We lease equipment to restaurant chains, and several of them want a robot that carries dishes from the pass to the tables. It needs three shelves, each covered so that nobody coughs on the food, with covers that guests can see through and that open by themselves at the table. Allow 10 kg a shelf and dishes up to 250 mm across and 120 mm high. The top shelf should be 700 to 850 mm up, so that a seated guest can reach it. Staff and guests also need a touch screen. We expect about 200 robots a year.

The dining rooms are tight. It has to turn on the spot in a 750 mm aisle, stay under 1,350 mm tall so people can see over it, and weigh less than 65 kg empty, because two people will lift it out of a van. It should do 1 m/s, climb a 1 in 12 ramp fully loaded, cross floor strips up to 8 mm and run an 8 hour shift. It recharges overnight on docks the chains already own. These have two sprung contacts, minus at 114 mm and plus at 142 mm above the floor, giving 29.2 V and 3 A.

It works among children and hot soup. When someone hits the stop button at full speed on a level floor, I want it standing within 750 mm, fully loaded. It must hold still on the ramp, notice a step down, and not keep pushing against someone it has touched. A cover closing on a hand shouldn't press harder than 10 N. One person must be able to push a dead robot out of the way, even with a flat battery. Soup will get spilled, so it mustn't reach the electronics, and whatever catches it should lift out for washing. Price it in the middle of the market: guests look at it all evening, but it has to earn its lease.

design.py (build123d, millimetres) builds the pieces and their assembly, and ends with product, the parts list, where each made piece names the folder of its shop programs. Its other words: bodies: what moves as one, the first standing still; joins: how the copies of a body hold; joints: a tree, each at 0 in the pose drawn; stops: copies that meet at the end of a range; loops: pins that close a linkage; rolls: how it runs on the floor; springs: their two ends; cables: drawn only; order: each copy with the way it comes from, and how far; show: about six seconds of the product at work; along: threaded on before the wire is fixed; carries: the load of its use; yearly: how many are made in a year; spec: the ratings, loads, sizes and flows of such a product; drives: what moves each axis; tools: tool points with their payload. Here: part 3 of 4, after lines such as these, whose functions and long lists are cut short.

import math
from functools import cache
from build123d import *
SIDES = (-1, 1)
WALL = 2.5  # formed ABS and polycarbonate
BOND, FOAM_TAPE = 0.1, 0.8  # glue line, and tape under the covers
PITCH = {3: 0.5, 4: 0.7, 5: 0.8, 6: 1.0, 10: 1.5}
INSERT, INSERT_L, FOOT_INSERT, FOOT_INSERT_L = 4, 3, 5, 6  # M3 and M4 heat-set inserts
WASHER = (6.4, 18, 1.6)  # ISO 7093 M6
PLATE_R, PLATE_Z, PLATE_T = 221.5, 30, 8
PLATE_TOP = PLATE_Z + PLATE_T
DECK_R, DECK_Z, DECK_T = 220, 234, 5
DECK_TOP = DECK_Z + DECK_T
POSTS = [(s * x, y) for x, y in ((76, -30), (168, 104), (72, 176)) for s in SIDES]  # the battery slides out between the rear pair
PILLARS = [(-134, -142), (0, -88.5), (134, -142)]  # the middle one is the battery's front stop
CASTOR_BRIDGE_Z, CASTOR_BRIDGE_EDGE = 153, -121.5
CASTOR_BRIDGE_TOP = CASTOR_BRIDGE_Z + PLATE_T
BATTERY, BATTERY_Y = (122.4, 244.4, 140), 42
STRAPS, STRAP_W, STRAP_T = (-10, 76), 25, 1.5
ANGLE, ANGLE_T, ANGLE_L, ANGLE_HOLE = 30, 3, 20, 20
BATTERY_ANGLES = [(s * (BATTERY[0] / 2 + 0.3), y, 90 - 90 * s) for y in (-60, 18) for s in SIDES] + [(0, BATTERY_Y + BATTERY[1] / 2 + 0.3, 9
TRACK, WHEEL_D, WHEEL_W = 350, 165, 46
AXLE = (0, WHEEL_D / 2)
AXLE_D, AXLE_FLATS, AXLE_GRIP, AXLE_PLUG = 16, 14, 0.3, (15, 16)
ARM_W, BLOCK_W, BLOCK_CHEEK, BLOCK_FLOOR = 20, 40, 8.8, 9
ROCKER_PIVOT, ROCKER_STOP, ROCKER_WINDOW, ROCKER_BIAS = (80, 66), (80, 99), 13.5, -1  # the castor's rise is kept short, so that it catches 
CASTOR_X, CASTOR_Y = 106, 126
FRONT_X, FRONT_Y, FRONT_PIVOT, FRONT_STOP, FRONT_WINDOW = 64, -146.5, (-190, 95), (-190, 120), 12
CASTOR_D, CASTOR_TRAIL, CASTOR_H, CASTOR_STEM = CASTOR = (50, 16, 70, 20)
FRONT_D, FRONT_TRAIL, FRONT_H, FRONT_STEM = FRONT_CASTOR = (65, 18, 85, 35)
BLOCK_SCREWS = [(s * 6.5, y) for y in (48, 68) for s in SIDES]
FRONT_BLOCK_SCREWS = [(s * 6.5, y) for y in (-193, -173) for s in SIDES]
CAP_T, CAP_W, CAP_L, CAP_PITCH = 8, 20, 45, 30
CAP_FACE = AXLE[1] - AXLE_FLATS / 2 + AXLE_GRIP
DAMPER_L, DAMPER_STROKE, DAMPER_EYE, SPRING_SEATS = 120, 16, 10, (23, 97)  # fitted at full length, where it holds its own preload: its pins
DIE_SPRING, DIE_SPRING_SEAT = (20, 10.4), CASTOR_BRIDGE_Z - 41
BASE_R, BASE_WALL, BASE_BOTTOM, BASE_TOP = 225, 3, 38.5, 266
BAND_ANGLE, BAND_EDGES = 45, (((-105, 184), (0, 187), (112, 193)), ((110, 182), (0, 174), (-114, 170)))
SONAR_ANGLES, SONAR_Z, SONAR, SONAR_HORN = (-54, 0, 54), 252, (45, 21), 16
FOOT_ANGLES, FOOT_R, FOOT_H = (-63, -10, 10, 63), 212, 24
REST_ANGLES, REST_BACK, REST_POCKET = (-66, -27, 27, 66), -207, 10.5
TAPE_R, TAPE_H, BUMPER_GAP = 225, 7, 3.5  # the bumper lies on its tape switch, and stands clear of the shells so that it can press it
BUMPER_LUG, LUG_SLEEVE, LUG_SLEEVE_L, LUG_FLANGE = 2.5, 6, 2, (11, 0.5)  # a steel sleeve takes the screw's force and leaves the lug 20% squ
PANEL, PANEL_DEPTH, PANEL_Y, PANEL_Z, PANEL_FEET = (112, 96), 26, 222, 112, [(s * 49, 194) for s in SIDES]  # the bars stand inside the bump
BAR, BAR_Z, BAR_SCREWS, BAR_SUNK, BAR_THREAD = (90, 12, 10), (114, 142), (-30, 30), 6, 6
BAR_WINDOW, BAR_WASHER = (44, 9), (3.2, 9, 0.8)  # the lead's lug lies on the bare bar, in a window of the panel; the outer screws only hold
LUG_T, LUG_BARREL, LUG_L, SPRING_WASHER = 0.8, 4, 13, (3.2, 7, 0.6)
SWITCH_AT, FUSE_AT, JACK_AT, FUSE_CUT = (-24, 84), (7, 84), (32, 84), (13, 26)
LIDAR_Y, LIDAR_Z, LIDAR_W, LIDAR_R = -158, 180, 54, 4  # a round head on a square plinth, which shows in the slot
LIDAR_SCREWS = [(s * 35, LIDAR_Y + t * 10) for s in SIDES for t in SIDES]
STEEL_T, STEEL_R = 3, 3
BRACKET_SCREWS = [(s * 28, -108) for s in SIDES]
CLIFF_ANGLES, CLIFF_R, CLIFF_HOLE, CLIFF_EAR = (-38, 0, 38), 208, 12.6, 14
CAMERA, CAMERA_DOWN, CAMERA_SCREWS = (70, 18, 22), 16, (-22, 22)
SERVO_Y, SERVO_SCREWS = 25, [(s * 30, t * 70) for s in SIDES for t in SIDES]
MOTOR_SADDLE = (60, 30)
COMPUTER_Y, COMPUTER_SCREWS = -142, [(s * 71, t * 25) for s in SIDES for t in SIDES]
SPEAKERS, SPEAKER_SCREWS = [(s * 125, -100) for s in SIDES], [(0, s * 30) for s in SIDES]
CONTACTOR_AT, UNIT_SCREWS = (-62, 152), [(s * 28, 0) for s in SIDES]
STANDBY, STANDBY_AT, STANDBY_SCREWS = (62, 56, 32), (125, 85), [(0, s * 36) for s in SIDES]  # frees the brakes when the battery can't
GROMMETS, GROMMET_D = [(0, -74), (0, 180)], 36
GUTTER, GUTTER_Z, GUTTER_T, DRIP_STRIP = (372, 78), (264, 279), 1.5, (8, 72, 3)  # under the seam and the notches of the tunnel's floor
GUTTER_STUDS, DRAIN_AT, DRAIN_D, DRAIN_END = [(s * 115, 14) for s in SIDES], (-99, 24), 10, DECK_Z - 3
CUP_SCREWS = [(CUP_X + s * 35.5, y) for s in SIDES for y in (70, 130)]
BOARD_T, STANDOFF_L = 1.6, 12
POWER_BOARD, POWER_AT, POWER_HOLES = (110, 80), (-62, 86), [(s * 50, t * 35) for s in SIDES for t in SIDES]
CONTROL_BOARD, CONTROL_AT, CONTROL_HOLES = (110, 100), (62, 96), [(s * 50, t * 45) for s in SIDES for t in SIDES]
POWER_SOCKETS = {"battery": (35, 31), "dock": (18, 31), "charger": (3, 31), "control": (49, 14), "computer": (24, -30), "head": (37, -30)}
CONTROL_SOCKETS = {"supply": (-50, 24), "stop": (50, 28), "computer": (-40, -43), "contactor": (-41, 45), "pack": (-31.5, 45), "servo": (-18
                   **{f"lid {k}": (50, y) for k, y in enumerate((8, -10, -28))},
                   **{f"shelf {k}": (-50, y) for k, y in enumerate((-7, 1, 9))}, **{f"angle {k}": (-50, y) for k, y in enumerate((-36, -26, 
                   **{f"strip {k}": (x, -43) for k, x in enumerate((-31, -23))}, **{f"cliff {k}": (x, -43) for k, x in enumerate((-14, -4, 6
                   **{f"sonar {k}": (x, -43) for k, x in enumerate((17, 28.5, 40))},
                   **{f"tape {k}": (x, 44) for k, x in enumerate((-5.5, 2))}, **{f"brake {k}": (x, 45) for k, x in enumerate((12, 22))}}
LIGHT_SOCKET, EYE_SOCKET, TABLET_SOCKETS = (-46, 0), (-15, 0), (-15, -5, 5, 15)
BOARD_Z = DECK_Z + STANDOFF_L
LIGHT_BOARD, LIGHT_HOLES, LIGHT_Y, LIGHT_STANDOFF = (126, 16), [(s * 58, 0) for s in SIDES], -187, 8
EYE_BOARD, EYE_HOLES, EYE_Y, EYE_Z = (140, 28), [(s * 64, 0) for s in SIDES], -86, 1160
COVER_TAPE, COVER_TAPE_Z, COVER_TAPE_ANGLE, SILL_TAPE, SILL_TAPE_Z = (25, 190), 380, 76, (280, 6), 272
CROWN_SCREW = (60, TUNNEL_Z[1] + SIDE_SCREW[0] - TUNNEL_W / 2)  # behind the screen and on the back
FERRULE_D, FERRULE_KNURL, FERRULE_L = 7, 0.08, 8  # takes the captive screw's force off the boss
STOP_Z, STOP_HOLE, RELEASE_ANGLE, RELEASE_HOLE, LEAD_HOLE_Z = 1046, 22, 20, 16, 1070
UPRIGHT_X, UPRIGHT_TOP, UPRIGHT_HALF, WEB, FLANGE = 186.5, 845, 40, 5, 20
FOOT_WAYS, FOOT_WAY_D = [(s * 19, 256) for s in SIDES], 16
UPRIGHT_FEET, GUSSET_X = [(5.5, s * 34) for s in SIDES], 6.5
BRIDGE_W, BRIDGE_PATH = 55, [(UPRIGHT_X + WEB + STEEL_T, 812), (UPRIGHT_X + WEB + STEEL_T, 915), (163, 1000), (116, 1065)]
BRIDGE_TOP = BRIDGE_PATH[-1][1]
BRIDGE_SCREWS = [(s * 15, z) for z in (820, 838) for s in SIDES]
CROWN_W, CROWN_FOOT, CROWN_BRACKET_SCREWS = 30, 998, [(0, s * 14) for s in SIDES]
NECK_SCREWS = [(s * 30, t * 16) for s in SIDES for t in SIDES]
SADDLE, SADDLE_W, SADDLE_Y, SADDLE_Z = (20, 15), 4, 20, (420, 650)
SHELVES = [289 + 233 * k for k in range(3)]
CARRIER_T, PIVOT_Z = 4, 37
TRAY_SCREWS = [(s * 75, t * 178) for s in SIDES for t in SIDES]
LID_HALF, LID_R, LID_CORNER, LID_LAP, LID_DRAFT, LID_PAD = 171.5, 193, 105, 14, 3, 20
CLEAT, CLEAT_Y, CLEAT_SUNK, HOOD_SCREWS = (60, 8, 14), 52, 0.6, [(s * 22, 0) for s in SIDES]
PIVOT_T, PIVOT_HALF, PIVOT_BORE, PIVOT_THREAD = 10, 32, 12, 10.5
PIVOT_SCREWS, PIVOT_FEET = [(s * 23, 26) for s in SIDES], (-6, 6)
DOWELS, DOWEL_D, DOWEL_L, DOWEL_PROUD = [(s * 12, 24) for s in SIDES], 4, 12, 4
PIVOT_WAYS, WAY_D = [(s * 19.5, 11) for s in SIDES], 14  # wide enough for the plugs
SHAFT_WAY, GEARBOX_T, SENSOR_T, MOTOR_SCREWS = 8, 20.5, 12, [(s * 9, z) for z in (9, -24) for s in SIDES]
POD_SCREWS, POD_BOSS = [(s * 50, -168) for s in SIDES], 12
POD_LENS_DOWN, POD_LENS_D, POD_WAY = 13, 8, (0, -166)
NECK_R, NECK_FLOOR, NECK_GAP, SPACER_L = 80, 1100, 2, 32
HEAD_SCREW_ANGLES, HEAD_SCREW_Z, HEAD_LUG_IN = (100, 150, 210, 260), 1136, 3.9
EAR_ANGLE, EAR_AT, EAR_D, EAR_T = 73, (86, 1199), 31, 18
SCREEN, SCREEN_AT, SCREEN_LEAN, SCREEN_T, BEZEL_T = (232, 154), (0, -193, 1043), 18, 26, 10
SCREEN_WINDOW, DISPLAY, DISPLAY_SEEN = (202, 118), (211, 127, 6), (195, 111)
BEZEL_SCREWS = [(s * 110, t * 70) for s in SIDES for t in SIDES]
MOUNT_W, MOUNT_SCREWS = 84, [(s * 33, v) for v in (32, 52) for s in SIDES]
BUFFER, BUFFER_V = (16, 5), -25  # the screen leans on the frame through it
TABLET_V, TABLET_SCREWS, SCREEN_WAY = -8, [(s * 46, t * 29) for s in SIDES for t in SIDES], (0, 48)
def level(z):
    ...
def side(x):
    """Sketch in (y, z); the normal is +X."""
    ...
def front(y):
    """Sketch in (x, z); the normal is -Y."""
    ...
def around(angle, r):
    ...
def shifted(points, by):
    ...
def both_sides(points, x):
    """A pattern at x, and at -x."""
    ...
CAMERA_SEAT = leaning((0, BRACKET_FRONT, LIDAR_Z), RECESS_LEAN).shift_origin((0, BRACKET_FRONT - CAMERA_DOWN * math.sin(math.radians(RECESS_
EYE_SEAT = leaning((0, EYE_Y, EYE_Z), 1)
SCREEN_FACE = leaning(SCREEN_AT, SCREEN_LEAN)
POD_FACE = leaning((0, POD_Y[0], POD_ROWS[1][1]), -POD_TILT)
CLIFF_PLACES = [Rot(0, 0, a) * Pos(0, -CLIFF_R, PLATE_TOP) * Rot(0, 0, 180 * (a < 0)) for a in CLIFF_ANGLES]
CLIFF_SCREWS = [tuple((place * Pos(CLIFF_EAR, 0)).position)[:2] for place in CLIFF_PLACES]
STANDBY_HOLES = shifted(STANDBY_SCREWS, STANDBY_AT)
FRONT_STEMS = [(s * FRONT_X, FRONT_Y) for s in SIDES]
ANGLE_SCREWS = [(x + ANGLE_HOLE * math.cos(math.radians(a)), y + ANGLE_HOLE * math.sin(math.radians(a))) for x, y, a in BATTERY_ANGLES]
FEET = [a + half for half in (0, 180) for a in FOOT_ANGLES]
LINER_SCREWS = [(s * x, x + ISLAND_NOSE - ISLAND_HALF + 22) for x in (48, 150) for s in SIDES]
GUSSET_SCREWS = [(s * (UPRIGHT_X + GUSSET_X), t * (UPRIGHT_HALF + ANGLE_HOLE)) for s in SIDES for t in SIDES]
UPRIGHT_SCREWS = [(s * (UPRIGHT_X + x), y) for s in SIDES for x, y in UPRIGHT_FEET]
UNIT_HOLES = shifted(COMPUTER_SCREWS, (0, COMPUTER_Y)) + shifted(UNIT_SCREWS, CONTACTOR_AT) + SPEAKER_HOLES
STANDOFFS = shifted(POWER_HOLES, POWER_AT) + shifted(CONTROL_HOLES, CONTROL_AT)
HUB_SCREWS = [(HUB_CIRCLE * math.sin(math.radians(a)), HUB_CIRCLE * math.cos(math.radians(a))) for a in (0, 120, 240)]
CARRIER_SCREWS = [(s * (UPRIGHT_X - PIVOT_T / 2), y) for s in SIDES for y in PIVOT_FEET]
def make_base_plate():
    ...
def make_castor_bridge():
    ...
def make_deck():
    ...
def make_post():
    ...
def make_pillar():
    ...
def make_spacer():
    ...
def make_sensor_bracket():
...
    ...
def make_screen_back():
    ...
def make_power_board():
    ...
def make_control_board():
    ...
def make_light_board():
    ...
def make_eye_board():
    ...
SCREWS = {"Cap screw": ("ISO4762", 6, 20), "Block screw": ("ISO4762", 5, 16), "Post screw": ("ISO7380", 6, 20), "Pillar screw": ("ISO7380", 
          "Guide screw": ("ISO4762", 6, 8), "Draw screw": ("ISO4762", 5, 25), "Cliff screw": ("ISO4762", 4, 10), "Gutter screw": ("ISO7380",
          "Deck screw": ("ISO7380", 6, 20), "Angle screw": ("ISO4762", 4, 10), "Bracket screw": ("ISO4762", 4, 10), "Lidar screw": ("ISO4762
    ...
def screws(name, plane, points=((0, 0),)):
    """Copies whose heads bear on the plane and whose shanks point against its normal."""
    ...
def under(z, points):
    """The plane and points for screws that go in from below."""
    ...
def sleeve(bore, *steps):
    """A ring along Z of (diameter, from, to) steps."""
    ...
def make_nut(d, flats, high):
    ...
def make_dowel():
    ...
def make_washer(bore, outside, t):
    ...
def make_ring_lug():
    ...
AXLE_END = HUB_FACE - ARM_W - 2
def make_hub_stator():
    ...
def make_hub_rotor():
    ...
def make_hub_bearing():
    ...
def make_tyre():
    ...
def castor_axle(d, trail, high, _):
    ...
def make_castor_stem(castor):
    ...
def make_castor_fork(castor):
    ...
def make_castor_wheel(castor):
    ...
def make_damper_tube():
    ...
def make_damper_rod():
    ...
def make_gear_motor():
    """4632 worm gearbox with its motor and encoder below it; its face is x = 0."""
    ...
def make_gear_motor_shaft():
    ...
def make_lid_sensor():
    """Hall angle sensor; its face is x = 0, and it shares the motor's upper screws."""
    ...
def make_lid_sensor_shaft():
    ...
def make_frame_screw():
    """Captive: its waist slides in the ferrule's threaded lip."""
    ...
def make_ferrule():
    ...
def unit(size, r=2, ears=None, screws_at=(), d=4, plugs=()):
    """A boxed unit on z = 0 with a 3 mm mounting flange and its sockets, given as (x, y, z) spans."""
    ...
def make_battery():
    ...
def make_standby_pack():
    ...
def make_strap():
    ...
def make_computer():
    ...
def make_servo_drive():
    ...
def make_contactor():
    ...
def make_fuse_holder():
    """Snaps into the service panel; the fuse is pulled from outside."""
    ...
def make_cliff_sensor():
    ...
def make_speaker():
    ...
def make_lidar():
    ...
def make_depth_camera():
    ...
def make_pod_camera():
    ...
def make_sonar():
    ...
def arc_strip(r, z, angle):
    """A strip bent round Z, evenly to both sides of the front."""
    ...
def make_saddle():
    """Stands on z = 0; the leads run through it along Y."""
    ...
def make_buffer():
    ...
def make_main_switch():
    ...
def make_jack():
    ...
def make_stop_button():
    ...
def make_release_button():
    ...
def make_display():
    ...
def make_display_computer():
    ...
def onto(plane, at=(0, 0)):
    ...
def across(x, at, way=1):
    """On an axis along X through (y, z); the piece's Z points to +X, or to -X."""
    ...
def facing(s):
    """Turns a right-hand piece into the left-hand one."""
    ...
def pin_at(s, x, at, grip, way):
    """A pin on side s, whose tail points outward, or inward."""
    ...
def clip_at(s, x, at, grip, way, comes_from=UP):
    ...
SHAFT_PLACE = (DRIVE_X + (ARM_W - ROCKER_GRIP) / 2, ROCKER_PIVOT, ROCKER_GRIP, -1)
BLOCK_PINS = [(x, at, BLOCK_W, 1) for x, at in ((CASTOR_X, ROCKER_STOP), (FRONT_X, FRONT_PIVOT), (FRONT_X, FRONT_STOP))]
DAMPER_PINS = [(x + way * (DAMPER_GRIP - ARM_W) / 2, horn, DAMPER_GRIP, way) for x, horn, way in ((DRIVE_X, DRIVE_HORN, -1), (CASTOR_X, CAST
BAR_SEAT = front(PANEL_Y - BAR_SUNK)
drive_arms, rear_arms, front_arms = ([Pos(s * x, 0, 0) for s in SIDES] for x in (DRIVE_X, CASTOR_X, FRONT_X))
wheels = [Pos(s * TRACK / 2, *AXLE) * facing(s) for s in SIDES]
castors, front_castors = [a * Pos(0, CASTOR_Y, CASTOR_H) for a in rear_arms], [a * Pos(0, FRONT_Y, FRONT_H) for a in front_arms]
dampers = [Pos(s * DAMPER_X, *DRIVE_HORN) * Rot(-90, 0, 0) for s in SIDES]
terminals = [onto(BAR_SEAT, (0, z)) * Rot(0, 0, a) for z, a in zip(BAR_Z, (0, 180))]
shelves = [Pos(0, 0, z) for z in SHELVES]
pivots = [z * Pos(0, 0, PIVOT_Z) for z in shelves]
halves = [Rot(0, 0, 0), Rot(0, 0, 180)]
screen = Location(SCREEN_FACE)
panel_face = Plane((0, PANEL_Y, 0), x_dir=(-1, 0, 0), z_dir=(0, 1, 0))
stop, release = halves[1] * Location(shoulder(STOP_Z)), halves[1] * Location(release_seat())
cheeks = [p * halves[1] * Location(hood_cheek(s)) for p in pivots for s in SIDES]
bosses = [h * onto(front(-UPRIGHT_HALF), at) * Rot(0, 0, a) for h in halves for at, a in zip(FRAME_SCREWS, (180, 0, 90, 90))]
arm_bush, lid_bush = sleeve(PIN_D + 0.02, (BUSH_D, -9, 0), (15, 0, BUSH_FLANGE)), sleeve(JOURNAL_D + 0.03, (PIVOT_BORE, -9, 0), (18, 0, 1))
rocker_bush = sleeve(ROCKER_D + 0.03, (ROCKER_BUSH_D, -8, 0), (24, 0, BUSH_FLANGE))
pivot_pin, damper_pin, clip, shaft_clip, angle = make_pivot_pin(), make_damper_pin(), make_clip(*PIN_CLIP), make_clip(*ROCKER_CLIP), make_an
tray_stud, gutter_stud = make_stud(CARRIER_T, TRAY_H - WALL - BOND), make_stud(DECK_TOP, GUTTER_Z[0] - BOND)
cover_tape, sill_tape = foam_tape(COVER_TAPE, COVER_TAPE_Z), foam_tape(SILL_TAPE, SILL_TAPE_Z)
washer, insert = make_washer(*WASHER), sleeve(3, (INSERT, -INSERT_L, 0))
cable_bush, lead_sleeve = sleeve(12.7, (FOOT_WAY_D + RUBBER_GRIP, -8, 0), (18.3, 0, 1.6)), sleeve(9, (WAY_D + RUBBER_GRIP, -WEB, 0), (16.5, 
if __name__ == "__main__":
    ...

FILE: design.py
    lug_sleeve = sleeve(4.3, (LUG_FLANGE[0], -LUG_SLEEVE_L - LUG_FLANGE[1], -LUG_SLEEVE_L), (LUG_SLEEVE, -LUG_SLEEVE_L, 0))
    grommet = sleeve(GROMMET_D - 5, (GROMMET_D + 6, -2, 0), (GROMMET_D, 0, DECK_T), (GROMMET_D + 6, DECK_T, DECK_T + 2))
    made = {f: f() for f in (make_post, make_pillar, make_spacer, make_support_block, make_front_block, make_drive_arm, make_castor_arm, make_front_arm,
                             make_rocker_shaft, make_axle_cap, make_shell_foot, make_bumper, make_charging_bar, make_lower_cover, make_wing, make_wing_clip, make_frame_boss, make_frame_rest,
                             make_flank_lap, make_shoulder_lap, make_crown_bracket, make_upright, make_carrier, make_tray, make_tray_liner, make_shelf_lens, make_shelf_trim, make_pivot_block,
                             make_lid_hub, make_lid, make_hood, make_hood_cleat, make_ear, make_light_board, make_hub_stator, make_hub_rotor, make_hub_bearing, make_tyre, make_damper_tube,
                             make_damper_rod, make_gear_motor, make_gear_motor_shaft, make_lid_sensor, make_lid_sensor_shaft, make_cliff_sensor, make_strap, make_speaker, make_sonar,
                             make_saddle, make_dowel, make_ferrule, make_frame_screw, make_ring_lug)}

    assembly = Compound(children=[
        Pos(0, 0, PLATE_Z) * make_base_plate(),  # Base plate-1
        *[a * made[make_support_block] for a in rear_arms],  # Support block
        *[a * made[make_front_block] for a in front_arms],  # Front block
        *[a * s for a in rear_arms for s in screws("Block screw", *under(PLATE_Z, BLOCK_SCREWS))],  # Block screw
        *[a * s for a in front_arms for s in screws("Draw screw", level(CASTOR_BRIDGE_TOP), FRONT_BLOCK_SCREWS)],  # Draw screw
        *[a * made[make_drive_arm] for a in drive_arms],  # Drive arm
        *[a * made[make_castor_arm] for a in rear_arms],  # Castor arm
        *[a * made[make_front_arm] for a in front_arms],  # Front arm
        *[pin_at(s, *SHAFT_PLACE) * made[make_rocker_shaft] for s in SIDES],  # Rocker shaft
        *[clip_at(s, *SHAFT_PLACE) * shaft_clip for s in SIDES],  # Shaft clip
        *[across(s * CASTOR_X + t * width / 2, ROCKER_PIVOT, t) * rocker_bush for s in SIDES for width in (BLOCK_W, ARM_W) for t in SIDES],  # Rocker bush
        *[across(s * FRONT_X + t * ARM_W / 2, FRONT_PIVOT, t) * arm_bush for s in SIDES for t in SIDES],  # Arm bush
        *[pin_at(s, *pin) * pivot_pin for s in SIDES for pin in BLOCK_PINS],  # Pivot pin
        *[clip_at(s, *pin) * clip for s in SIDES for pin in BLOCK_PINS],  # Pivot clip
        *[pin_at(s, *pin) * damper_pin for s in SIDES for pin in DAMPER_PINS],  # Damper pin
        *[clip_at(s, *pin) * clip for s in SIDES for pin in DAMPER_PINS],  # Damper clip
        *[d * made[make_damper_tube] for d in dampers],  # Damper tube
        *[d * made[make_damper_rod] for d in dampers],  # Damper rod
        *[d * sleeve(20.4, (27.4, *SPRING_SEATS)) for d in dampers],  # Damper spring
        *[Pos(*p, DIE_SPRING_SEAT) * sleeve(DIE_SPRING[1], (DIE_SPRING[0], 0, CASTOR_BRIDGE_Z - DIE_SPRING_SEAT)) for p in FRONT_STEMS],  # Front spring
        *screws("Guide screw", *under(CASTOR_BRIDGE_Z, FRONT_STEMS)),  # Guide screw
        *[w * made[make_hub_stator] for w in wheels],  # Hub stator
        *[w * made[make_hub_rotor] for w in wheels],  # Hub rotor
        *[w * across(x, (0, 0)) * made[make_hub_bearing] for w in wheels for x in (-22, 10)],  # Hub bearing
        *[w * made[make_tyre] for w in wheels],  # Tyre
        *[a * Pos(0, AXLE[0], CAP_FACE - AXLE_GRIP - CAP_T) * made[make_axle_cap] for a in drive_arms],  # Axle cap
        *[a * s for a in drive_arms for s in screws("Cap screw", *under(CAP_FACE - AXLE_GRIP - CAP_T, CAP_SCREWS))],  # Cap screw
        *[c * make_castor_stem(CASTOR) for c in castors],  # Castor stem
        *[c * make_castor_fork(CASTOR) for c in castors],  # Castor fork
        *[c * Pos(0, *castor_axle(*CASTOR)) * make_castor_wheel(CASTOR) for c in castors],  # Castor wheel
        *[c * make_castor_stem(FRONT_CASTOR) for c in front_castors],  # Front castor stem
        *[c * make_castor_fork(FRONT_CASTOR) for c in front_castors],  # Front castor fork
        *[c * Pos(0, *castor_axle(*FRONT_CASTOR)) * make_castor_wheel(FRONT_CASTOR) for c in front_castors],  # Front castor wheel
        Pos(0, 0, CASTOR_BRIDGE_Z) * make_castor_bridge(),  # Castor bridge-1
        *[Pos(*p, PLATE_TOP) * made[make_pillar] for p in PILLARS],  # Pillar
        *screws("Pillar screw", *under(PLATE_Z, PILLARS)),  # Pillar screw
        *screws("Pillar screw", level(CASTOR_BRIDGE_TOP), PILLARS),  # Pillar screw
        *[place * made[make_cliff_sensor] for place in CLIFF_PLACES],  # Cliff sensor
        *screws("Cliff screw", level(PLATE_TOP + 3), CLIFF_SCREWS),  # Cliff screw
        Pos(0, 0, 0) * make_sensor_bracket(),  # Sensor bracket-1
        *screws("Bracket screw", *under(CASTOR_BRIDGE_Z - STEEL_T, BRACKET_SCREWS)),  # Bracket screw
        Pos(0, LIDAR_Y, LIDAR_Z) * make_lidar(),  # Lidar-1
        *screws("Lidar screw", level(LIDAR_Z + 3), LIDAR_SCREWS),  # Lidar screw
        Location(CAMERA_SEAT) * make_depth_camera(),  # Depth camera-1
        *screws("Camera screw", CAMERA_SEAT.offset(-STEEL_T).reverse(), [(x, 0) for x in CAMERA_SCREWS]),  # Camera screw
        Pos(0, BATTERY_Y, PLATE_TOP) * make_battery(),  # Battery-1
        *[Pos(0, y, PLATE_Z) * made[make_strap] for y in STRAPS],  # Strap
        *[Pos(x, y, PLATE_TOP) * Rot(0, 0, a) * angle for x, y, a in BATTERY_ANGLES],  # Angle
        *screws("Angle screw", level(PLATE_TOP + ANGLE_T), ANGLE_SCREWS),  # Angle screw
        *[Pos(*p, PLATE_TOP) * made[make_post] for p in POSTS],  # Post
        *screws("Post screw", *under(PLATE_Z, POSTS)),  # Post screw
        Pos(0, 0, 0) * make_service_panel(),  # Service panel-1
        *screws("Panel screw", *under(PLATE_Z, PANEL_FEET)),  # Panel screw
        *[onto(panel_face.offset(-BAR_SUNK), (0, z)) * made[make_charging_bar] for z in BAR_Z],  # Charging bar
        *[onto(BAR_SEAT.offset(3), (x, z)) * make_washer(*BAR_WASHER) for z in BAR_Z for x in BAR_SCREWS],  # Bar washer
        *screws("Bar screw", BAR_SEAT.offset(3 + BAR_WASHER[2]), [(x, z) for z in BAR_Z for x in BAR_SCREWS]),  # Bar screw
        *[t * made[make_ring_lug] for t in terminals],  # Ring lug
        *[t * Pos(0, 0, LUG_T) * make_washer(*SPRING_WASHER) for t in terminals],  # Spring washer
        *[t * s for t in terminals for s in screws("Terminal screw", level(LUG_T + SPRING_WASHER[2]))],  # Terminal screw
        onto(panel_face, (-SWITCH_AT[0], SWITCH_AT[1])) * make_main_switch(),  # Main switch-1
        onto(panel_face, (-FUSE_AT[0], FUSE_AT[1])) * make_fuse_holder(),  # Fuse holder-1
        onto(panel_face, (-JACK_AT[0], JACK_AT[1])) * make_jack(),  # Charging socket-1
        onto(front(PANEL_Y - 3), JACK_AT) * make_nut(8, 13, 4),  # Socket nut-1
        Pos(0, 0, DECK_Z) * make_deck(),  # Deck-1
        *screws("Deck screw", level(DECK_TOP), POSTS),  # Deck screw
        *[Pos(*p, DECK_Z) * grommet for p in GROMMETS],  # Grommet
        Pos(0, 0, 0) * make_slot_liner(),  # Slot liner-1
        *screws("Liner screw", *under(DECK_Z - WALL, LINER_SCREWS)),  # Liner screw
        Pos(0, SERVO_Y, DECK_Z) * Rot(0, 180, 0) * make_servo_drive(),  # Servo drive-1
        *screws("Servo screw", *under(DECK_Z - 3, shifted(SERVO_SCREWS, (0, SERVO_Y)))),  # Servo screw
        Pos(*STANDBY_AT, DECK_Z) * Rot(0, 180, 0) * make_standby_pack(),  # Standby pack-1
        *screws("Standby screw", *under(DECK_Z - 3, STANDBY_HOLES)),  # Standby screw
        Pos(0, 0, 0) * make_cup_cradle(),  # Cup cradle-1
        *screws("Cup screw", *under(DECK_Z - STEEL_T, CUP_SCREWS)),  # Cup screw
        Pos(0, 0, 0) * make_soup_cup(),  # Soup cup-1
        Pos(0, COMPUTER_Y, DECK_TOP) * make_computer(),  # Computer-1
        Pos(*CONTACTOR_AT, DECK_TOP) * halves[1] * make_contactor(),  # Contactor-1
        *[Pos(*p, DECK_TOP) * made[make_speaker] for p in SPEAKERS],  # Speaker
        *screws("Unit screw", level(DECK_TOP + 3), UNIT_HOLES),  # Unit screw
        *[Pos(*p, DECK_Z) * sleeve(3, (4.2, 0, STANDOFF_L)) for p in STANDOFFS],  # Standoff
        Pos(*POWER_AT, BOARD_Z) * make_power_board(),  # Power board-1
        Pos(*CONTROL_AT, BOARD_Z) * make_control_board(),  # Control board-1
        *screws("Board screw", level(BOARD_Z + BOARD_T), STANDOFFS),  # Board screw
        Pos(0, 0, 0) * make_gutter(),  # Gutter-1
        *[Pos(*p) * gutter_stud for p in GUTTER_STUDS],  # Gutter stud
        *screws("Gutter screw", *under(DECK_Z, GUTTER_STUDS)),  # Gutter screw
        Pos(*DRAIN_AT, GUTTER_Z[0] + GUTTER_T) * sleeve(DRAIN_D - 2, (DRAIN_D, DRAIN_END - GUTTER_Z[0] - GUTTER_T, 0), (16, 0, 0.6)),  # Drain-1
        *[facing(s) * Pos(UPRIGHT_X, 0, 0) * made[make_upright] for s in SIDES],  # Upright
        *[Pos(s * (UPRIGHT_X - DRIP_STRIP[0] / 2), 0, GUTTER_Z[1]) * unit(DRIP_STRIP, 0) for s in SIDES],  # Drip strip
        *[across(s * UPRIGHT_X, at, -s) * cable_bush for s in SIDES for at in FOOT_WAYS],  # Cable bush
        *[facing(s) * across(UPRIGHT_X + WEB, (t * SADDLE_Y, z)) * made[make_saddle] for s in SIDES for t in SIDES for z in SADDLE_Z],  # Saddle
        *[Pos(s * MOTOR_SADDLE[0], MOTOR_SADDLE[1], DECK_Z) * Rot(180, 0, 90) * made[make_saddle] for s in SIDES],  # Saddle
        *screws("Upright screw", *under(DECK_Z, UPRIGHT_SCREWS)),  # Upright screw
        *[Pos(x, math.copysign(UPRIGHT_HALF, y), DECK_TOP) * Rot(0, 0, math.copysign(90, y)) * angle for x, y in GUSSET_SCREWS],  # Gusset
        *screws("Gusset screw", level(DECK_TOP + ANGLE_T), GUSSET_SCREWS),  # Gusset screw
        *[h * s for h in halves for s in screws("Flange screw", front(-UPRIGHT_HALF - ANGLE_T), [(s * (UPRIGHT_X + GUSSET_X), DECK_TOP + ANGLE_HOLE) for s in SIDES])],  # Flange screw
        Pos(0, 0, 0) * make_head_bridge(),  # Head bridge-1

        *[facing(s) * c for s in SIDES for c in screws("Bridge screw", side(BRIDGE_PATH[0][0]), BRIDGE_SCREWS)],  # Bridge screw
        *[Pos(s * CROWN_SCREW[0], 0, 0) * made[make_crown_bracket] for s in SIDES],  # Crown bracket
        *screws("Crown screw", level(BRIDGE_TOP + STEEL_T), both_sides(CROWN_BRACKET_SCREWS, CROWN_SCREW[0])),  # Crown screw
        *[Pos(*p, BRIDGE_TOP) * made[make_spacer] for p in NECK_SCREWS],  # Spacer
        *[Pos(*p, z) * washer for z in (BRIDGE_TOP - STEEL_T - WASHER[2], NECK_FLOOR + 3) for p in NECK_SCREWS],  # Neck washer
        *screws("Neck screw", *under(BRIDGE_TOP - STEEL_T - WASHER[2], NECK_SCREWS)),  # Neck screw
        *[z * made[make_carrier] for z in shelves],  # Carrier
        *[z * Pos(x, LIGHT_Y, 0) * sleeve(3, (4.2, 0, LIGHT_STANDOFF)) for z in shelves for x, _ in LIGHT_HOLES],  # Light standoff
        *[z * Pos(0, LIGHT_Y, LIGHT_STANDOFF) * made[make_light_board] for z in shelves],  # Light board
        *[z * s for z in shelves for s in screws("Light screw", level(LIGHT_STANDOFF + BOARD_T), shifted(LIGHT_HOLES, (0, LIGHT_Y)))],  # Light screw
        *[z * made[make_tray] for z in shelves],  # Tray
        *[z * Pos(*p) * tray_stud for z in shelves for p in TRAY_SCREWS],  # Tray stud
        *[z * made[make_tray_liner] for z in shelves],  # Tray liner
        *[z * s for z in shelves for s in screws("Tray screw", *under(0, TRAY_SCREWS))],  # Tray screw
        *[z * made[make_shelf_lens] for z in shelves],  # Shelf lens
        *[z * made[make_shelf_trim] for z in shelves],  # Shelf trim
        *[p * halves[1] * made[make_hood] for p in pivots],  # Hood
        *[c * Location(CLEAT_FACE).inverse() * made[make_hood_cleat] for c in cheeks],  # Hood cleat
        *[c * Pos(*p) * insert for c in cheeks for p in HOOD_SCREWS],  # Cleat insert
        *[c * s for c in cheeks for s in screws("Hood screw", level(WALL), HOOD_SCREWS)],  # Hood screw
        *[p * made[make_lid] for p in pivots],  # Lid
        *[p * across(s * LID_HALF, (0, 0), s) * made[make_lid_hub] for p in pivots for s in SIDES],  # Lid hub
        *[p * facing(-s) * c for p in pivots for s in SIDES for c in screws("Hub screw", Plane((WALL - LID_HALF, 0, 0), x_dir=(0, 1, 0), z_dir=(1, 0, 0)), HUB_SCREWS)],  # Hub screw
        *[z * facing(s) * Pos(UPRIGHT_X, 0, 0) * made[make_pivot_block] for z in shelves for s in SIDES],  # Pivot block
        *[z * across(s * (UPRIGHT_X + DOWEL_PROUD), at, -s) * made[make_dowel] for z in shelves for s in SIDES for at in DOWELS],  # Dowel
        *[p * across(s * (UPRIGHT_X - PIVOT_T), (0, 0), -s) * lid_bush for p in pivots for s in SIDES],  # Lid bush
        *[z * s for z in shelves for s in screws("Carrier screw", *under(0, CARRIER_SCREWS))],  # Carrier screw
        *[z * facing(s) * c for z in shelves for s in SIDES for c in screws("Shelf screw", side(UPRIGHT_X + WEB), PIVOT_SCREWS)],  # Shelf screw
        *[p * Pos(UPRIGHT_X + WEB, 0, 0) * made[make_gear_motor] for p in pivots],  # Lid motor
        *[p * Pos(UPRIGHT_X + WEB, 0, 0) * made[make_gear_motor_shaft] for p in pivots],  # Lid motor shaft
        *[p * s for p in pivots for s in screws("Motor screw", side(UPRIGHT_X + WEB + GEARBOX_T), MOTOR_SCREWS)],  # Motor screw
        *[p * facing(-1) * Pos(UPRIGHT_X + WEB, 0, 0) * made[make_lid_sensor] for p in pivots],  # Lid sensor
        *[p * facing(-1) * Pos(UPRIGHT_X + WEB, 0, 0) * made[make_lid_sensor_shaft] for p in pivots],  # Lid sensor shaft
        *[p * facing(-1) * s for p in pivots for s in screws("Sensor screw", side(UPRIGHT_X + WEB + SENSOR_T), MOTOR_SCREWS[:2])],  # Sensor screw
        *[shelves[k] * across(-UPRIGHT_X - WEB, PIVOT_WAYS[n], -1) * lead_sleeve for k, n in ((0, 1), (1, 1), (2, 1), (2, 0))],  # Lead sleeve
        shelves[2] * Pos(*POD_WAY, CARRIER_T) * lead_sleeve,  # Pod bush-1
        shelves[2] * make_camera_pod(),  # Camera pod-1
        shelves[2] * onto(POD_FACE.offset(-WALL - BOND - POD_CAMERA[2]), (0, -POD_LENS_DOWN)) * make_pod_camera(),  # Pod camera-1
        *[shelves[2] * s for s in screws("Pod screw", *under(-POD_BOSS, POD_SCREWS))],  # Pod screw
        Pos(0, 0, 0) * make_apron(),  # Apron-1
        Pos(0, 0, 0) * make_left_light_band(),  # Left light band-1
        Pos(0, 0, 0) * make_right_light_band(),  # Right light band-1
        *[Rot(0, 0, s * BAND_ANGLE) * arc_strip((BASE_R - BASE_WALL - 3.6, BASE_R - BASE_WALL - 1.6), (179, 185), 23) for s in SIDES],  # Light strip
        Pos(0, 0, 0) * make_rear_shell(),  # Rear shell-1
        *[Rot(0, 0, a) * Pos(0, 0, PLATE_TOP) * made[make_shell_foot] for a in FEET],  # Shell foot
        *[h * arc_strip((PLATE_R, TAPE_R), (PLATE_Z + 0.5, PLATE_Z + 0.5 + TAPE_H), 86) for h in halves],  # Tape switch
        *[h * made[make_bumper] for h in halves],  # Bumper
        *[Pos(*around(a, FOOT_R), PLATE_TOP) * Rot(180, 0, 0) * sleeve(4, (FOOT_INSERT, -FOOT_INSERT_L, 0)) for a in FEET],  # Foot insert
        *[Pos(*around(a, FOOT_R), PLATE_Z) * lug_sleeve for a in FEET],  # Lug sleeve
        *screws("Foot screw", *under(PLATE_Z - LUG_SLEEVE_L - LUG_FLANGE[1], [around(a, FOOT_R) for a in FEET])),  # Foot screw
        Pos(0, 0, 0) * make_front_frame(),  # Front frame-1
        halves[1] * make_rear_frame(),  # Rear frame-1
        *[h * Rot(0, 0, s * COVER_TAPE_ANGLE) * cover_tape for h in halves for s in SIDES],  # Cover tape
        *[h * sill_tape for h in halves],  # Sill tape
        *[h * made[make_lower_cover] for h in halves],  # Lower cover
        Pos(0, 0, 0) * make_sensor_band(),  # Sensor band-1
        *[Rot(0, 0, a) * made[make_sonar] for a in SONAR_ANGLES],  # Sonar
        *[h * Rot(0, 0, a) * made[make_frame_rest] for h in halves for a in REST_ANGLES],  # Frame rest
        *[facing(s) * made[make_flank_lap] for s in SIDES],  # Flank lap
        *[facing(s) * made[make_shoulder_lap] for s in SIDES],  # Shoulder lap
        *[b * made[make_frame_boss] for b in bosses],  # Frame boss
        *[b * made[make_ferrule] for b in bosses],  # Ferrule
        *[b * Pos(0, 0, FERRULE_L) * made[make_frame_screw] for b in bosses],  # Frame screw
        stop * make_stop_button(),  # Stop button-1
        stop * Pos(0, 0, -WALL - 0.75 - 5) * sleeve(STOP_HOLE, (29, 0, 5)),  # Stop nut-1
        release * make_release_button(),  # Release button-1
        release * Pos(0, 0, -WALL - 0.45 - 4) * sleeve(RELEASE_HOLE, (22, 0, 4)),  # Release nut-1
        *[facing(s) * made[make_wing] for s in SIDES],  # Wing
        *[facing(s) * made[make_wing_clip] for s in SIDES],  # Wing clip
        Pos(0, 0, 0) * make_screen_bracket(),  # Screen bracket-1
        Pos(0, 0, 0) * make_head_base(),  # Head base-1
        *screws("Neck screw", level(NECK_FLOOR + 3 + WASHER[2]), NECK_SCREWS),  # Neck screw
        *[Location(EYE_SEAT) * Pos(*p) * insert for p in EYE_HOLES],  # Insert
        *[Location(plane.offset(-HEAD_LUG_IN)) * insert for plane in HEAD_SCREWS],  # Insert
        Pos(0, 0, NECK_FLOOR + 3) * cable_bush,  # Cable bush-5
        Location(EYE_SEAT) * make_eye_board(),  # Eye board-1
        *screws("Eye screw", EYE_SEAT.offset(BOARD_T), EYE_HOLES),  # Eye screw
        Pos(0, 52, NECK_FLOOR + 3) * unit((50, 14, 1.5), 1),  # Antenna-1
        Pos(0, 0, 0) * make_head_shell(),  # Head shell-1
        Pos(0, 0, 0) * make_visor(),  # Visor-1
        Pos(0, 0, 0) * make_left_temple(),  # Left temple-1
        Pos(0, 0, 0) * make_right_temple(),  # Right temple-1
        *[Rot(0, 0, s * EAR_ANGLE) * made[make_ear] for s in SIDES],  # Ear
        *[s for plane in HEAD_SCREWS for s in screws("Head screw", plane)],  # Head screw
        screen * make_bezel(),  # Bezel-1
        screen * Pos(0, 0, -WALL - (GASKET_T + GASKET_GAP) / 2) * make_display_gasket(),  # Display gasket-1
        screen * Pos(0, 0, -WALL - GASKET_GAP - DISPLAY[2]) * make_display(),  # Display-1
        screen * make_screen_back(),  # Screen back-1
        screen * Pos(0, BUFFER_V, -SCREEN_T) * make_buffer(),  # Screen buffer-1
        screen * Pos(0, TABLET_V, TABLET_W) * make_display_computer(),  # Display computer-1
        *[screen * s for s in screws("Tablet screw", level(TABLET_W + BOARD_T), shifted(TABLET_SCREWS, (0, TABLET_V)))],  # Tablet screw
        *[screen * s for s in screws("Bezel screw", *under(-BEZEL_T - 2, BEZEL_SCREWS))],  # Bezel screw
        *[screen * s for s in screws("Mount screw", *under(-SCREEN_T - STEEL_T, MOUNT_SCREWS))],  # Mount screw
    ])


# ---------------------------------------------------------------- harness

RED_LEAD, BLACK_LEAD, GREY_LEAD, BLUE_LEAD = "red plastic", "black plastic", "grey plastic", "blue plastic"
BEND = 3.2  # radius, in cable diameters
LEAD_Z = BOARD_Z + BOARD_T + 2.6


def cable(d, finish, *corners, start_on=None):
    """A run through its corners with round bends; its first bend may ride on a moving body."""
    corners = [Vector(*c) for c in corners]
    corners[1:-1] = [b for a, b, c in zip(corners, corners[1:], corners[2:]) if (b - a).get_angle(c - b) > 0.1]
    ways = [(b - a).normalized() for a, b in zip(corners, corners[1:])]
    points = [(corners[0], ways[0])]
    for corner, a, b in zip(corners[1:], ways, ways[1:]):
        half = math.radians(a.get_angle(b)) / 2
        lead, middle = BEND * d * math.tan(half), corner + (b - a).normalized() * (BEND * d * (1 / math.cos(half) - 1))
        points += [(corner - a * lead, a), *[(middle, (a + b).normalized())] * (half > 0.4), (corner + b * lead, b)]
    points.append((corners[-1], ways[-1]))
    points = [p for p, after in zip(points, points[1:]) if (after[0] - p[0]).length > 0.5 or p is points[0]] + points[-1:]
    return {"d": d, "finish": finish,
            "through": [[start_on if start_on and k < 5 else "chassis", [round(v, 2) for v in p], [round(v, 3) for v in way]] for k, (p, way) in enumerate(points)]}


def socket(board_at, at, up):
    """A socket on a board, and the corner at which its lead turns, so high above the floor."""
    x, y = board_at[0] + at[0], board_at[1] + at[1]
    return [(x, y, BOARD_Z + BOARD_T), (x, y, up)]


def power(name, up, pole=0):
    return socket(POWER_AT, shifted([POWER_SOCKETS[name]], (4 * pole, 0))[0], up)


def control(name, up):
    return socket(CONTROL_AT, CONTROL_SOCKETS[name], up)


def front_socket(board_at, at):
    """A side-entry socket, whose lead leaves forward under the gutter."""
    x, y = board_at[0] + at[0], board_at[1] + at[1]
    return [(x, y - 2, LEAD_Z), (x, -10, LEAD_Z)]


def ahead(name):
    return front_socket(CONTROL_AT, CONTROL_SOCKETS[name])


def way_up(at, low, up):
    """Straight up through one of the deck's grommets."""
    return [(*at, low), (*at, up)]


def to(corners):
    return corners[::-1]


def over_the_arch(s, t):
    """Beside the head bridge: s is the flank, t the front or the rear."""
    return [(s * 199, t * 32, 868), (s * 191, t * 32, 915), (s * 161, t * 32, 1000)]


def into_the_screen(k, x, v):
    """Through the frame's shoulder at (x, v) and the bracket, to a socket of the display computer."""
    hole, socket_x = shoulder(LEAD_HOLE_Z), TABLET_SOCKETS[k]
    return [*[tuple(hole.from_local_coords((x, v, w))) for w in (-22, 5)],
            *[tuple(SCREEN_FACE.from_local_coords((socket_x, up, TABLET_W + 4.5))) for up in (SCREEN_WAY[1] - 3, TABLET_V + 33)]]


def up_to_the_screen(s, t):
    return [*over_the_arch(s, t), (s * 120, t * 32, 1030), (s * 60, t * 20, 1030), (s * 3, -50, 1040), *into_the_screen(1 + (s > 0), s * 3, -3)]


def down_the_neck(s):
    return [(s * 3, 0, 1120), (s * 3, 0, 1078), (s * 6, -60, 1078), *into_the_screen(3 * (s > 0), s * 7.5, 3)]


def to_the_left_upright(name, k, y, lane):
    """Over the power board, under the gutter and through the rear way at the upright's foot."""
    socket_y, foot = CONTROL_AT[1] + CONTROL_SOCKETS[name][1], 259.5 - 3.5 * k
    return [*control(name, 268), (-90 - socket_y / 2, socket_y, 268), (-110 - socket_y / 2, 42, foot), (-125 - socket_y / 2, y, foot), (lane, y, foot)]


def shelf_light(k):
    z, lane = SHELVES[k] + PIVOT_WAYS[1][1], -200 - 4 * k
    return [*to_the_left_upright(f"shelf {k}", k, 21, lane), (lane, 21, z), (-167, 21, z), (-167, -120, z), (-140, -165, z), (-95, -188, z + 1), (-64, LIGHT_Y, z + 1),
            (LIGHT_SOCKET[0], LIGHT_Y, SHELVES[k] + LIGHT_STANDOFF + BOARD_T + 2.4)]


def lid_sensor(k):
    plug, lane = SHELVES[k] + PIVOT_Z - 17, -199.5 - 4 * k
    return [*to_the_left_upright(f"angle {k}", k, 17, lane), (lane, 17, plug - 32), (-197.5, 0, plug - 12), (-197.5, 0, plug)]


def lid_motor(k, y, foot):
    plug = SHELVES[k] + PIVOT_Z - 71
    return [*[(204, y, foot)] * (k > 0), (204, y, plug), (204, math.copysign(7, y), plug)]


def behind_button(plane, *depths):
    return [(-p.X, -p.Y, p.Z) for p in (plane.from_local_coords((0, 0, -depth)) for depth in depths)]


POD_LEAD_Z = SHELVES[2] + PIVOT_WAYS[0][1]
POD_PLUG = [tuple((POD_FACE.from_local_coords((0, -POD_LENS_DOWN, -WALL - POD_CAMERA[2] - w)) + Vector(0, 0, SHELVES[2]))) for w in (9, 3)]
PANEL_BACK, LUG_Y, PLUG_X = PANEL_Y - 28, PANEL_Y - BAR_SUNK - LUG_BARREL / 2 - 0.1, TRACK / 2 + AXLE_END - AXLE_PLUG[1] + 6
CLIFF_LEADS = [[(*around(a, CLIFF_R), z) for z in (PLATE_TOP + 14, 186 if a else 96)] for a in CLIFF_ANGLES]

# Supply: 25.6 V battery, 20 A (30 A peak) > 20 A slow fuse > main switch > 40 A contactor > servo drive (2 x 15 A) > hub motors, each with its encoder and Hall leads.
# From the main switch, ahead of the contactor, the power board: 12 V 2.3 A for the computer and the display computer (shut down while charging), and 25.6 V 2 A
# at most, behind a slow fuse of its own, for the control board, which makes its 5 V and feeds the servo drive's logic, so that the encoders count with the contactor open.
# Charging, 29.2 V 3 A, comes from the socket or the dock bars, each through its own diode, and joins the battery's side of the main switch. The control board
# reads both inlets and the battery's voltage, and its current, charge and temperature over RS485; it does not drive while a charger is on the socket.
# Stop button: one NC channel feeds the contactor's coil, the brakes and the lid drivers. The other and the microcontroller's pulses together keep on the
# servo drive's enable, the contactor and the two brakes (24 V 5 W each); without them the brakes' springs hold the wheels. The computers stay on.
# Bumpers: a tape switch that is pressed or broken trips the same stop for 1.2 s, and for as long as it stays so it bars the drive's limit input for its
# own direction. The robot can then back away from what it met, but not push on.
# Release button: while it is held, its two contacts switch the brakes' coils directly, 0.44 A, from the battery rail or from the standby pack (25.6 V 0.6 Ah,
# kept charged at 30 mA at most). A robot that is stopped, switched off, tripped or flat is then pushed away with under 20 N.
# Control board: three lid motors (DRV8870, 0.25 A each, current read) with their encoders and angle sensors, so that a lid backs off what it meets; contactor coil,
# two brakes, two tape switches, three cliff sensors, three sonars, five lights, RS485 to the servo drive, battery and computer.
# Computer: lidar and both depth cameras by USB (5 V), two speakers, Ethernet to the display computer, which feeds the display, the eye board and the antenna.
# The leads of the battery circuit, dock bars and eye board are single cores; every other run is a whole cable. Plugs, ties and all lugs but the dock bars' are left out, and the harness is not in the order
cables = [
    cable(4, RED_LEAD, (-12, 153, 186), (-12, 153, 200), (-14, 180, 200), (-14, 180, 160), (7, 180, 125), (7, 180, 91), (7, PANEL_BACK, 91)),  # battery to fuse
    cable(4, RED_LEAD, (6, PANEL_BACK, 77), (6, 172, 77), (-31, 172, 84), (-31, PANEL_BACK, 84)),  # fuse to main switch
    cable(4, RED_LEAD, (-17, PANEL_BACK, 84), (-17, 180, 84), (-19, 180, 130), *way_up((-9, 187), 205, 254), (-49, 187, 254), (-49, 173, 254)),  # main switch to contactor
    cable(4, RED_LEAD, (-75, 173, 259), (-75, 192, 259), *way_up((-3, 192), 259, 216), (-17, 178, 216), (-12, 130, 216), (-12, 95, 216)),  # contactor to servo drive
    cable(4, BLACK_LEAD, (12, 153, 186), (12, 153, 216), (12, 95, 216)),  # battery to servo drive
    cable(2.5, RED_LEAD, (-47, 173, 260), (-47, 182, 260), (-47, 182, 277), (-31, 150, 277), *to(power("battery", 277, -1))),
    cable(2.5, BLACK_LEAD, (17, 158, 186), (17, 158, 198), *way_up((-6, 168), 222, 274), *to(power("battery", 274))),
    cable(2.5, RED_LEAD, (10, PANEL_BACK, 77), (10, 184, 77), (18, 184, 95), (18, 176, 190), *way_up((-1, 167), 226, 271), *to(power("battery", 271, 1))),  # charge, to the fuse
    cable(2.5, RED_LEAD, (3 - LUG_L, LUG_Y, BAR_Z[1]), (-20, LUG_Y, BAR_Z[1]), (-30, 172, BAR_Z[1]), (-30, 172, 196), *way_up((-12, 176), 226, 272), *to(power("dock", 272, -0.5))),
    cable(2.5, BLACK_LEAD, (LUG_L - 3, LUG_Y, BAR_Z[0]), (20, LUG_Y, BAR_Z[0]), (30, 182, BAR_Z[0]), (22, 182, 190), *way_up((-9, 172), 224, 272), *to(power("dock", 272, 0.5))),
    cable(3, BLACK_LEAD, (JACK_AT[0], PANEL_Y - 13, JACK_AT[1]), (JACK_AT[0], 172, JACK_AT[1]), (JACK_AT[0], 176, 150), (24, 189, 196), *way_up((-7, 180), 220, 276), *to(power("charger", 276))),
    cable(2.5, GREY_LEAD, (2, 156, 186), (2, 156, 204), *way_up((4, 168), 222, 270), *to(control("pack", 270))),
    cable(3, BLACK_LEAD, *power("control", 276), *to(control("supply", 276))),
    cable(3, BLACK_LEAD, *front_socket(POWER_AT, POWER_SOCKETS["computer"]), (-20, -45, 256), (-20, -95, 256)),
    cable(3, BLACK_LEAD, front_socket(POWER_AT, POWER_SOCKETS["head"])[0], (-25, 30, LEAD_Z), (-25, -4, 260), (130, -12, 260), (160, -16, 257), (200.5, -16, 257), (200.5, -16, 276), (199.5, -24.5, 296),
          (199.5, -24.5, 660), (200, -28, 700), (200, -28, 845), *up_to_the_screen(1, -1)),
    cable(2.5, GREY_LEAD, *control("contactor", 264), (19, 200, 264), (-62, 202, 264), (-62, 194, 253), (-62, 173, 253)),
    cable(3, GREY_LEAD, *control("servo", 274), *way_up((9, 171), 274, 222), (2, 140, 222), (2, 95, 222)),
    cable(3, GREY_LEAD, *control("stop", 274), (152, 90, 262), (170, 22, 258), (200, 22, 258), (200, 22, 838), *over_the_arch(1, 1), (110, 50, 1020), *behind_button(shoulder(STOP_Z), 54, 36)),
    cable(2, GREY_LEAD, *behind_button(shoulder(STOP_Z), 36, 46), *behind_button(release_seat(), 40, 26)),
    *[cable(6, BLACK_LEAD, (s * PLUG_X, 0, AXLE[1] - 1.5), (s * 77, 0, AXLE[1] - 1.5), (s * 77, 14, 125), (s * 77, 64, 160), (s * 77, 30, 188), (s * 77, 30, 220), (s * 56, 30, 220), start_on=f"{hand} drive arm")
      for hand, s in (("left", -1), ("right", 1))],
    *[cable(2.5, GREY_LEAD, (s * PLUG_X, 0, AXLE[1] + 3), (s * 84, 0, AXLE[1] + 3), (s * 84, 14, 125), (s * 84, 70, 160), (s * 80, 130, 205), *turn_in, *way_up(lane, 226, 272), *to(control(f"brake {k}", 272)),
            start_on=f"{hand} drive arm") for k, (hand, s, turn_in, lane) in enumerate((("left", -1, [(-25, 197, 205)], (4, 187)), ("right", 1, [(35, 185, 205)], (8, 190))))],
    cable(2.5, RED_LEAD, (STANDBY_AT[0] - STANDBY[0] / 2 - 4, STANDBY_AT[1], 218), (66, STANDBY_AT[1], 218), (60, 140, 218), *way_up((2, 177), 218, 276), *to(control("standby", 276))),
    cable(3, GREY_LEAD, *control("lid 0", 272), (146, 76, 258), (163, 18, 255), *lid_motor(0, 18, 255)),
    cable(3, GREY_LEAD, *control("lid 1", 272), (140, 58, 254), (160, -19, 252), *lid_motor(1, -19, 252)),
    cable(3, GREY_LEAD, *control("lid 2", 272), (130, 46, 256), (146, -23, 255), *lid_motor(2, -23, 255)),
    *[cable(2, GREY_LEAD, *shelf_light(k)) for k in range(3)],
    *[cable(2.5, GREY_LEAD, *lid_sensor(k)) for k in range(3)],
    cable(2.5, GREY_LEAD, (-166.7, -121.1, SONAR_Z), (-158, -115, SONAR_Z), (-158, -56, SONAR_Z), (-140, -54, 243), (60, -54, 243), (79, -40, LEAD_Z), *to(ahead("sonar 0"))),
    cable(2.5, GREY_LEAD, (0, -206, SONAR_Z), (0, -192, SONAR_Z), (70, -191, LEAD_Z), (88, -165, LEAD_Z), *to(ahead("sonar 1"))),
    cable(2.5, GREY_LEAD, (166.7, -121.1, SONAR_Z), (158, -115, SONAR_Z), (158, -62, SONAR_Z), *to(ahead("sonar 2"))),
    *[cable(2, GREY_LEAD, (-s * 223, s * 16, 34), (-s * 223, s * 10, 34), (-s * 214, s * 2, 34), (-s * 214, s * 2, 190), (-s * 190, 100, 190), (-s * 120, 158, 190), (-s * 50, 158, 190), *turn_in,
            *way_up(lane, 228, 268), *to(control(f"tape {k}", 268))) for k, (s, turn_in, lane) in enumerate(((-1, [(32, 172, 210)], (12, 176)), (1, [(-25, 203, 195), (10, 200, 210)], (11, 182))))],
    *[cable(2, GREY_LEAD, (s * 203.4, -82.2, 182), (s * 206, -66, 182), *way_up(lane, 182, LEAD_Z), *to(ahead(f"strip {k}"))) for k, (s, lane) in enumerate(zip(SIDES, ((-7, -63), (-2, -62))))],
    *[cable(2, GREY_LEAD, *CLIFF_LEADS[k], *turn_in, *way_up(lane, 186, LEAD_Z), *to(ahead(f"cliff {k}")))
      for k, (turn_in, lane) in enumerate((([], (1, -66)), ([(0, -120, 96), (68, -86, 96), (68, -86, 186)], (6, -66)), ([], (10, -71))))],
    cable(3, GREY_LEAD, (52, -95, 256), (52, -60, 256), (22, -20, 255), (22, 20, LEAD_Z), ahead("computer")[0]),
    cable(3, BLACK_LEAD, (0, LIDAR_Y + 34, 186), (0, -110, 186), (-2, -80, 192), (-2, -80, 256), (20, -80, 256), (20, -95, 256)),
    cable(3, BLACK_LEAD, (38, -198, 167), (52, -198, 167), (52, -190, 192), (52, -82, 192), (8, -82, 192), (8, -82, 250), (36, -82, 250), (36, -95, 250)),
    cable(3, BLACK_LEAD, (-36, -95, 256), (-36, -40, 256), (-135, -40, 256), (-160, -22, 259), (-202, -22, 259), (-202, -22, POD_LEAD_Z), (-176, -20, POD_LEAD_Z), (-158, -20, POD_LEAD_Z + 5), (-158, -120, POD_LEAD_Z),
          (-136, -152, POD_LEAD_Z), (-104, POD_WAY[1], POD_LEAD_Z + 2), (*POD_WAY, POD_LEAD_Z + 4), *POD_PLUG),
    cable(4, BLUE_LEAD, (-52, -95, 252), (-52, -46, 252), (-138, -46, 252), (-165, -17, 253), (-207, -17, 253), (-207, -17, 828), *up_to_the_screen(-1, -1)),
    *[cable(2, BLACK_LEAD, (s * 66, -120, 254), (s * 80, -120, 254), (s * 98, -100, 254), (s * 110, -100, 254)) for s in SIDES],
    *[cable(1.4, lead, *[(x + s, y, z) for x, y, z in ((EYE_SOCKET[0], EYE_Y, EYE_Z), (EYE_SOCKET[0], -50, EYE_Z), *down_the_neck(-1))]) for s, lead in zip(SIDES, (BLACK_LEAD, RED_LEAD))],
    cable(1.2, BLACK_LEAD, (3, 45, NECK_FLOOR + 4), (3, 34, NECK_FLOOR + 4), (3, 14, 1120), *down_the_neck(1)),
    cable(0.5, "orange plastic", *[tuple(SCREEN_FACE.from_local_coords((0, v, w))) for v, w in ((TABLET_V - 20, TABLET_W + 4), (-50, TABLET_W + 4), (-50, -WALL - GASKET_GAP - DISPLAY[2]))]),
]


# ---------------------------------------------------------------- product

def copies(name, *numbers):
    """Copies by number; two numbers give the range between them."""
    return [f"{name}-{k}" for k in (range(numbers[0], numbers[1] + 1) if len(numbers) == 2 else numbers)]


def make(name, material, finish):
    return {name: {"folder": name.lower().replace(" ", "_"), "material": material, "finish": finish}}


def buy(name, finish, material, grams, *threads):
    return {"bought": name, "finish": finish, "material": material, "grams": grams, **({"threads": list(threads)} if threads else {})}


def thread(male, d, start, end, pitch=None):
    return {"male": male, "d": d, "pitch": pitch or PITCH[d], "from": start, "to": end}


def put(names, way=(0, 0, 1), travel=60):
    return {"put": [names] if isinstance(names, str) else names, "from": list(way), "travel": travel}


def group(name, first, *steps):
    return {"group": name, "steps": [{"put": [first] if isinstance(first, str) else first}, *steps]}


def inward(angle):
    return (*around(angle + 180, 1), 0)


def outward(angle):
    return (*around(angle, 1), 0)


WHITE, MAGENTA, BLACK = "#f2f2f6 plastic", "#a3207f plastic", "black plastic"
WHITE_PAINT, MAGENTA_PAINT = "#f2f2f6 paint", "#a3207f paint"
ALU, ALU_SHEET, ALU_PROFILE = "aluminium 6061-T6", "aluminium 5052-H32", "aluminium 6063-T6"
STEEL, BAR_STEEL, ZINC = "mild steel S235", "free-cutting steel 11SMnPb30", "zinc steel"
HUB_MOTOR = "brushless servo hub motor 165 mm 24 V 250 W with 1024 line encoder and spring-applied 4 N m brake, plug on its axle, IP54"
REAR_SWIVEL, FRONT_SWIVEL = (f"swivel castor {d} mm, polyurethane tread, ball race, M10 x {stem} stem, {kg} kg" for d, stem, kg in ((CASTOR_D, CASTOR_STEM, 40), (FRONT_D, FRONT_STEM, 60)))
DAMPER = f"coil-over oil damper, {DAMPER_L} mm between eyes when extended, {DAMPER_STROKE} stroke, 1 N s/mm, spring 25 N/mm preloaded to 260 N"
LID_MOTOR = "worm gear motor of size 4632, 24 V 6 W, 10 rpm, self-locking, with Hall encoder and a 0.8 N m slip clutch in its worm wheel"
LID_SENSOR = "absolute Hall angle sensor 5 V 0.05 W, 6 mm D shaft"
NAMES = ("left", "right")
LEVELS = ("bottom", "middle", "top")
ROCKER_RANGE, FRONT_RANGE = [ROCKER_BIAS - ROCKER_SWING, ROCKER_BIAS + ROCKER_SWING], [0, 2 * FRONT_SWING]

pieces = {
    **make("Base plate", STEEL, "black paint"), **make("Castor bridge", STEEL, ZINC), **make("Deck", STEEL, ZINC),
    **make("Post", BAR_STEEL, ZINC), **make("Pillar", BAR_STEEL, ZINC), **make("Spacer", BAR_STEEL, ZINC),
    **make("Angle", ALU_PROFILE, "aluminium"), "Gusset": make("Angle", ALU_PROFILE, "aluminium")["Angle"],
    **make("Sensor bracket", "steel DC01", "zinc steel"), **make("Head bridge", STEEL, ZINC), **make("Crown bracket", "steel DC01", ZINC), **make("Upright", ALU_PROFILE, "aluminium"),
    **make("Support block", ALU, "aluminium"), **make("Front block", ALU, "aluminium"),
    **make("Drive arm", STEEL, ZINC), **make("Castor arm", STEEL, ZINC), **make("Front arm", STEEL, ZINC), **make("Axle cap", STEEL, ZINC),
    **{key: piece for name in ("Pivot pin", "Damper pin", "Rocker shaft", "Lid hub") for key, piece in make(name, "stainless steel 303", "stainless steel").items()},
    **make("Soup cup", "PA12", WHITE), **make("Cup cradle", "steel DC01", ZINC),
    **make("Gutter", "ABS", WHITE), **make("Tray liner", "PP", WHITE), **make("Hood cleat", "PA12", WHITE), **make("Flank lap", "PA12", WHITE), **make("Shoulder lap", "PA12", WHITE),
    **make("Carrier", ALU_SHEET, WHITE_PAINT), **make("Pivot block", ALU, "aluminium"), **make("Charging bar", "brass C360", "nickel"),
    **make("Apron", "ABS", WHITE), **make("Sensor band", "ABS", WHITE), **make("Rear shell", "ABS", WHITE), **make("Slot liner", "ABS", "#c4c4cc plastic"),
    **make("Front frame", "ABS", WHITE), **make("Rear frame", "ABS", WHITE), **make("Lower cover", "ABS", MAGENTA), **make("Wing", "ABS", MAGENTA),
    **make("Tray", "ABS", WHITE), **make("Head shell", "ABS", WHITE), **make("Lid", "PC", "clear"), **make("Hood", "PC", "clear"), **make("Bumper", "rubber EPDM", "black rubber"),
    **make("Left light band", "PA12", "#a6a6e0 plastic"), **make("Right light band", "PA12", "#a6a6e0 plastic"), **make("Shelf lens", "resin", "#fff6ff plastic"),
    **make("Shelf trim", "PA12", MAGENTA_PAINT), **make("Camera pod", "PA12", MAGENTA_PAINT), **make("Service panel", "PA12", BLACK), **make("Shell foot", "ABS", WHITE),
    **make("Frame rest", "ABS", WHITE), **make("Frame boss", "ABS", WHITE), **make("Wing clip", "PA12", WHITE), **make("Head base", "ABS", WHITE), **make("Screen bracket", STEEL, WHITE_PAINT),
    **make("Visor", "resin", "#101418 plastic"), **make("Left temple", "PA12", MAGENTA_PAINT), **make("Right temple", "PA12", MAGENTA_PAINT), **make("Ear", "PA12", MAGENTA_PAINT),
    **make("Bezel", "PA12", MAGENTA_PAINT), **make("Screen back", "PA12", WHITE_PAINT), **make("Display gasket", "foam", "black foam"),
    **make("Power board", "FR4", "green plastic"), **make("Control board", "FR4", "green plastic"), **make("Light board", "FR4", "green plastic"), **make("Eye board", "FR4", "green plastic"),

    **{name: {"bought": f"{standard} {'M' * (standard != 'TAPPING')}{d}x{length}"} for name, (standard, d, length) in SCREWS.items()},
    "Pivot clip": {"bought": "DIN6799 7"}, "Damper clip": {"bought": "DIN6799 7"}, "Shaft clip": {"bought": "DIN6799 12"}, "Dowel": {"bought": f"ISO2338 {DOWEL_D}x{DOWEL_L}"}, "Socket nut": {"bought": "ISO4035 M8x1"},
    "Insert": {"bought": f"INSERT M3x{INSERT_L}"}, "Cleat insert": {"bought": f"INSERT M3x{INSERT_L}"}, "Foot insert": {"bought": f"INSERT M4x{FOOT_INSERT_L}"},
    "Screen buffer": {"bought": f"FOOT {BUFFER[0]}x{BUFFER[1]}"}, "Charging socket": {"bought": "JACK 5.5x2.1"},
    "Standoff": {"bought": f"STANDOFF M3x{STANDOFF_L}"}, "Light standoff": {"bought": f"STANDOFF M3x{LIGHT_STANDOFF}"},
    "Arm bush": buy("flanged plain bush 8 x 10 x 10, polymer", "dark grey plastic", "acetal (POM)", 0.6),
    "Rocker bush": buy("flanged plain bush 16 x 18 x 9, polymer", "dark grey plastic", "acetal (POM)", 1),
    "Lid bush": buy("flanged plain bush 10 x 12 x 10, polymer", "dark grey plastic", "acetal (POM)", 0.7),
    "Front spring": buy("die spring ISO 10243 blue 20 x 51, 41.7 N/mm, 417 N as fitted", "blue paint", "spring steel", 40),
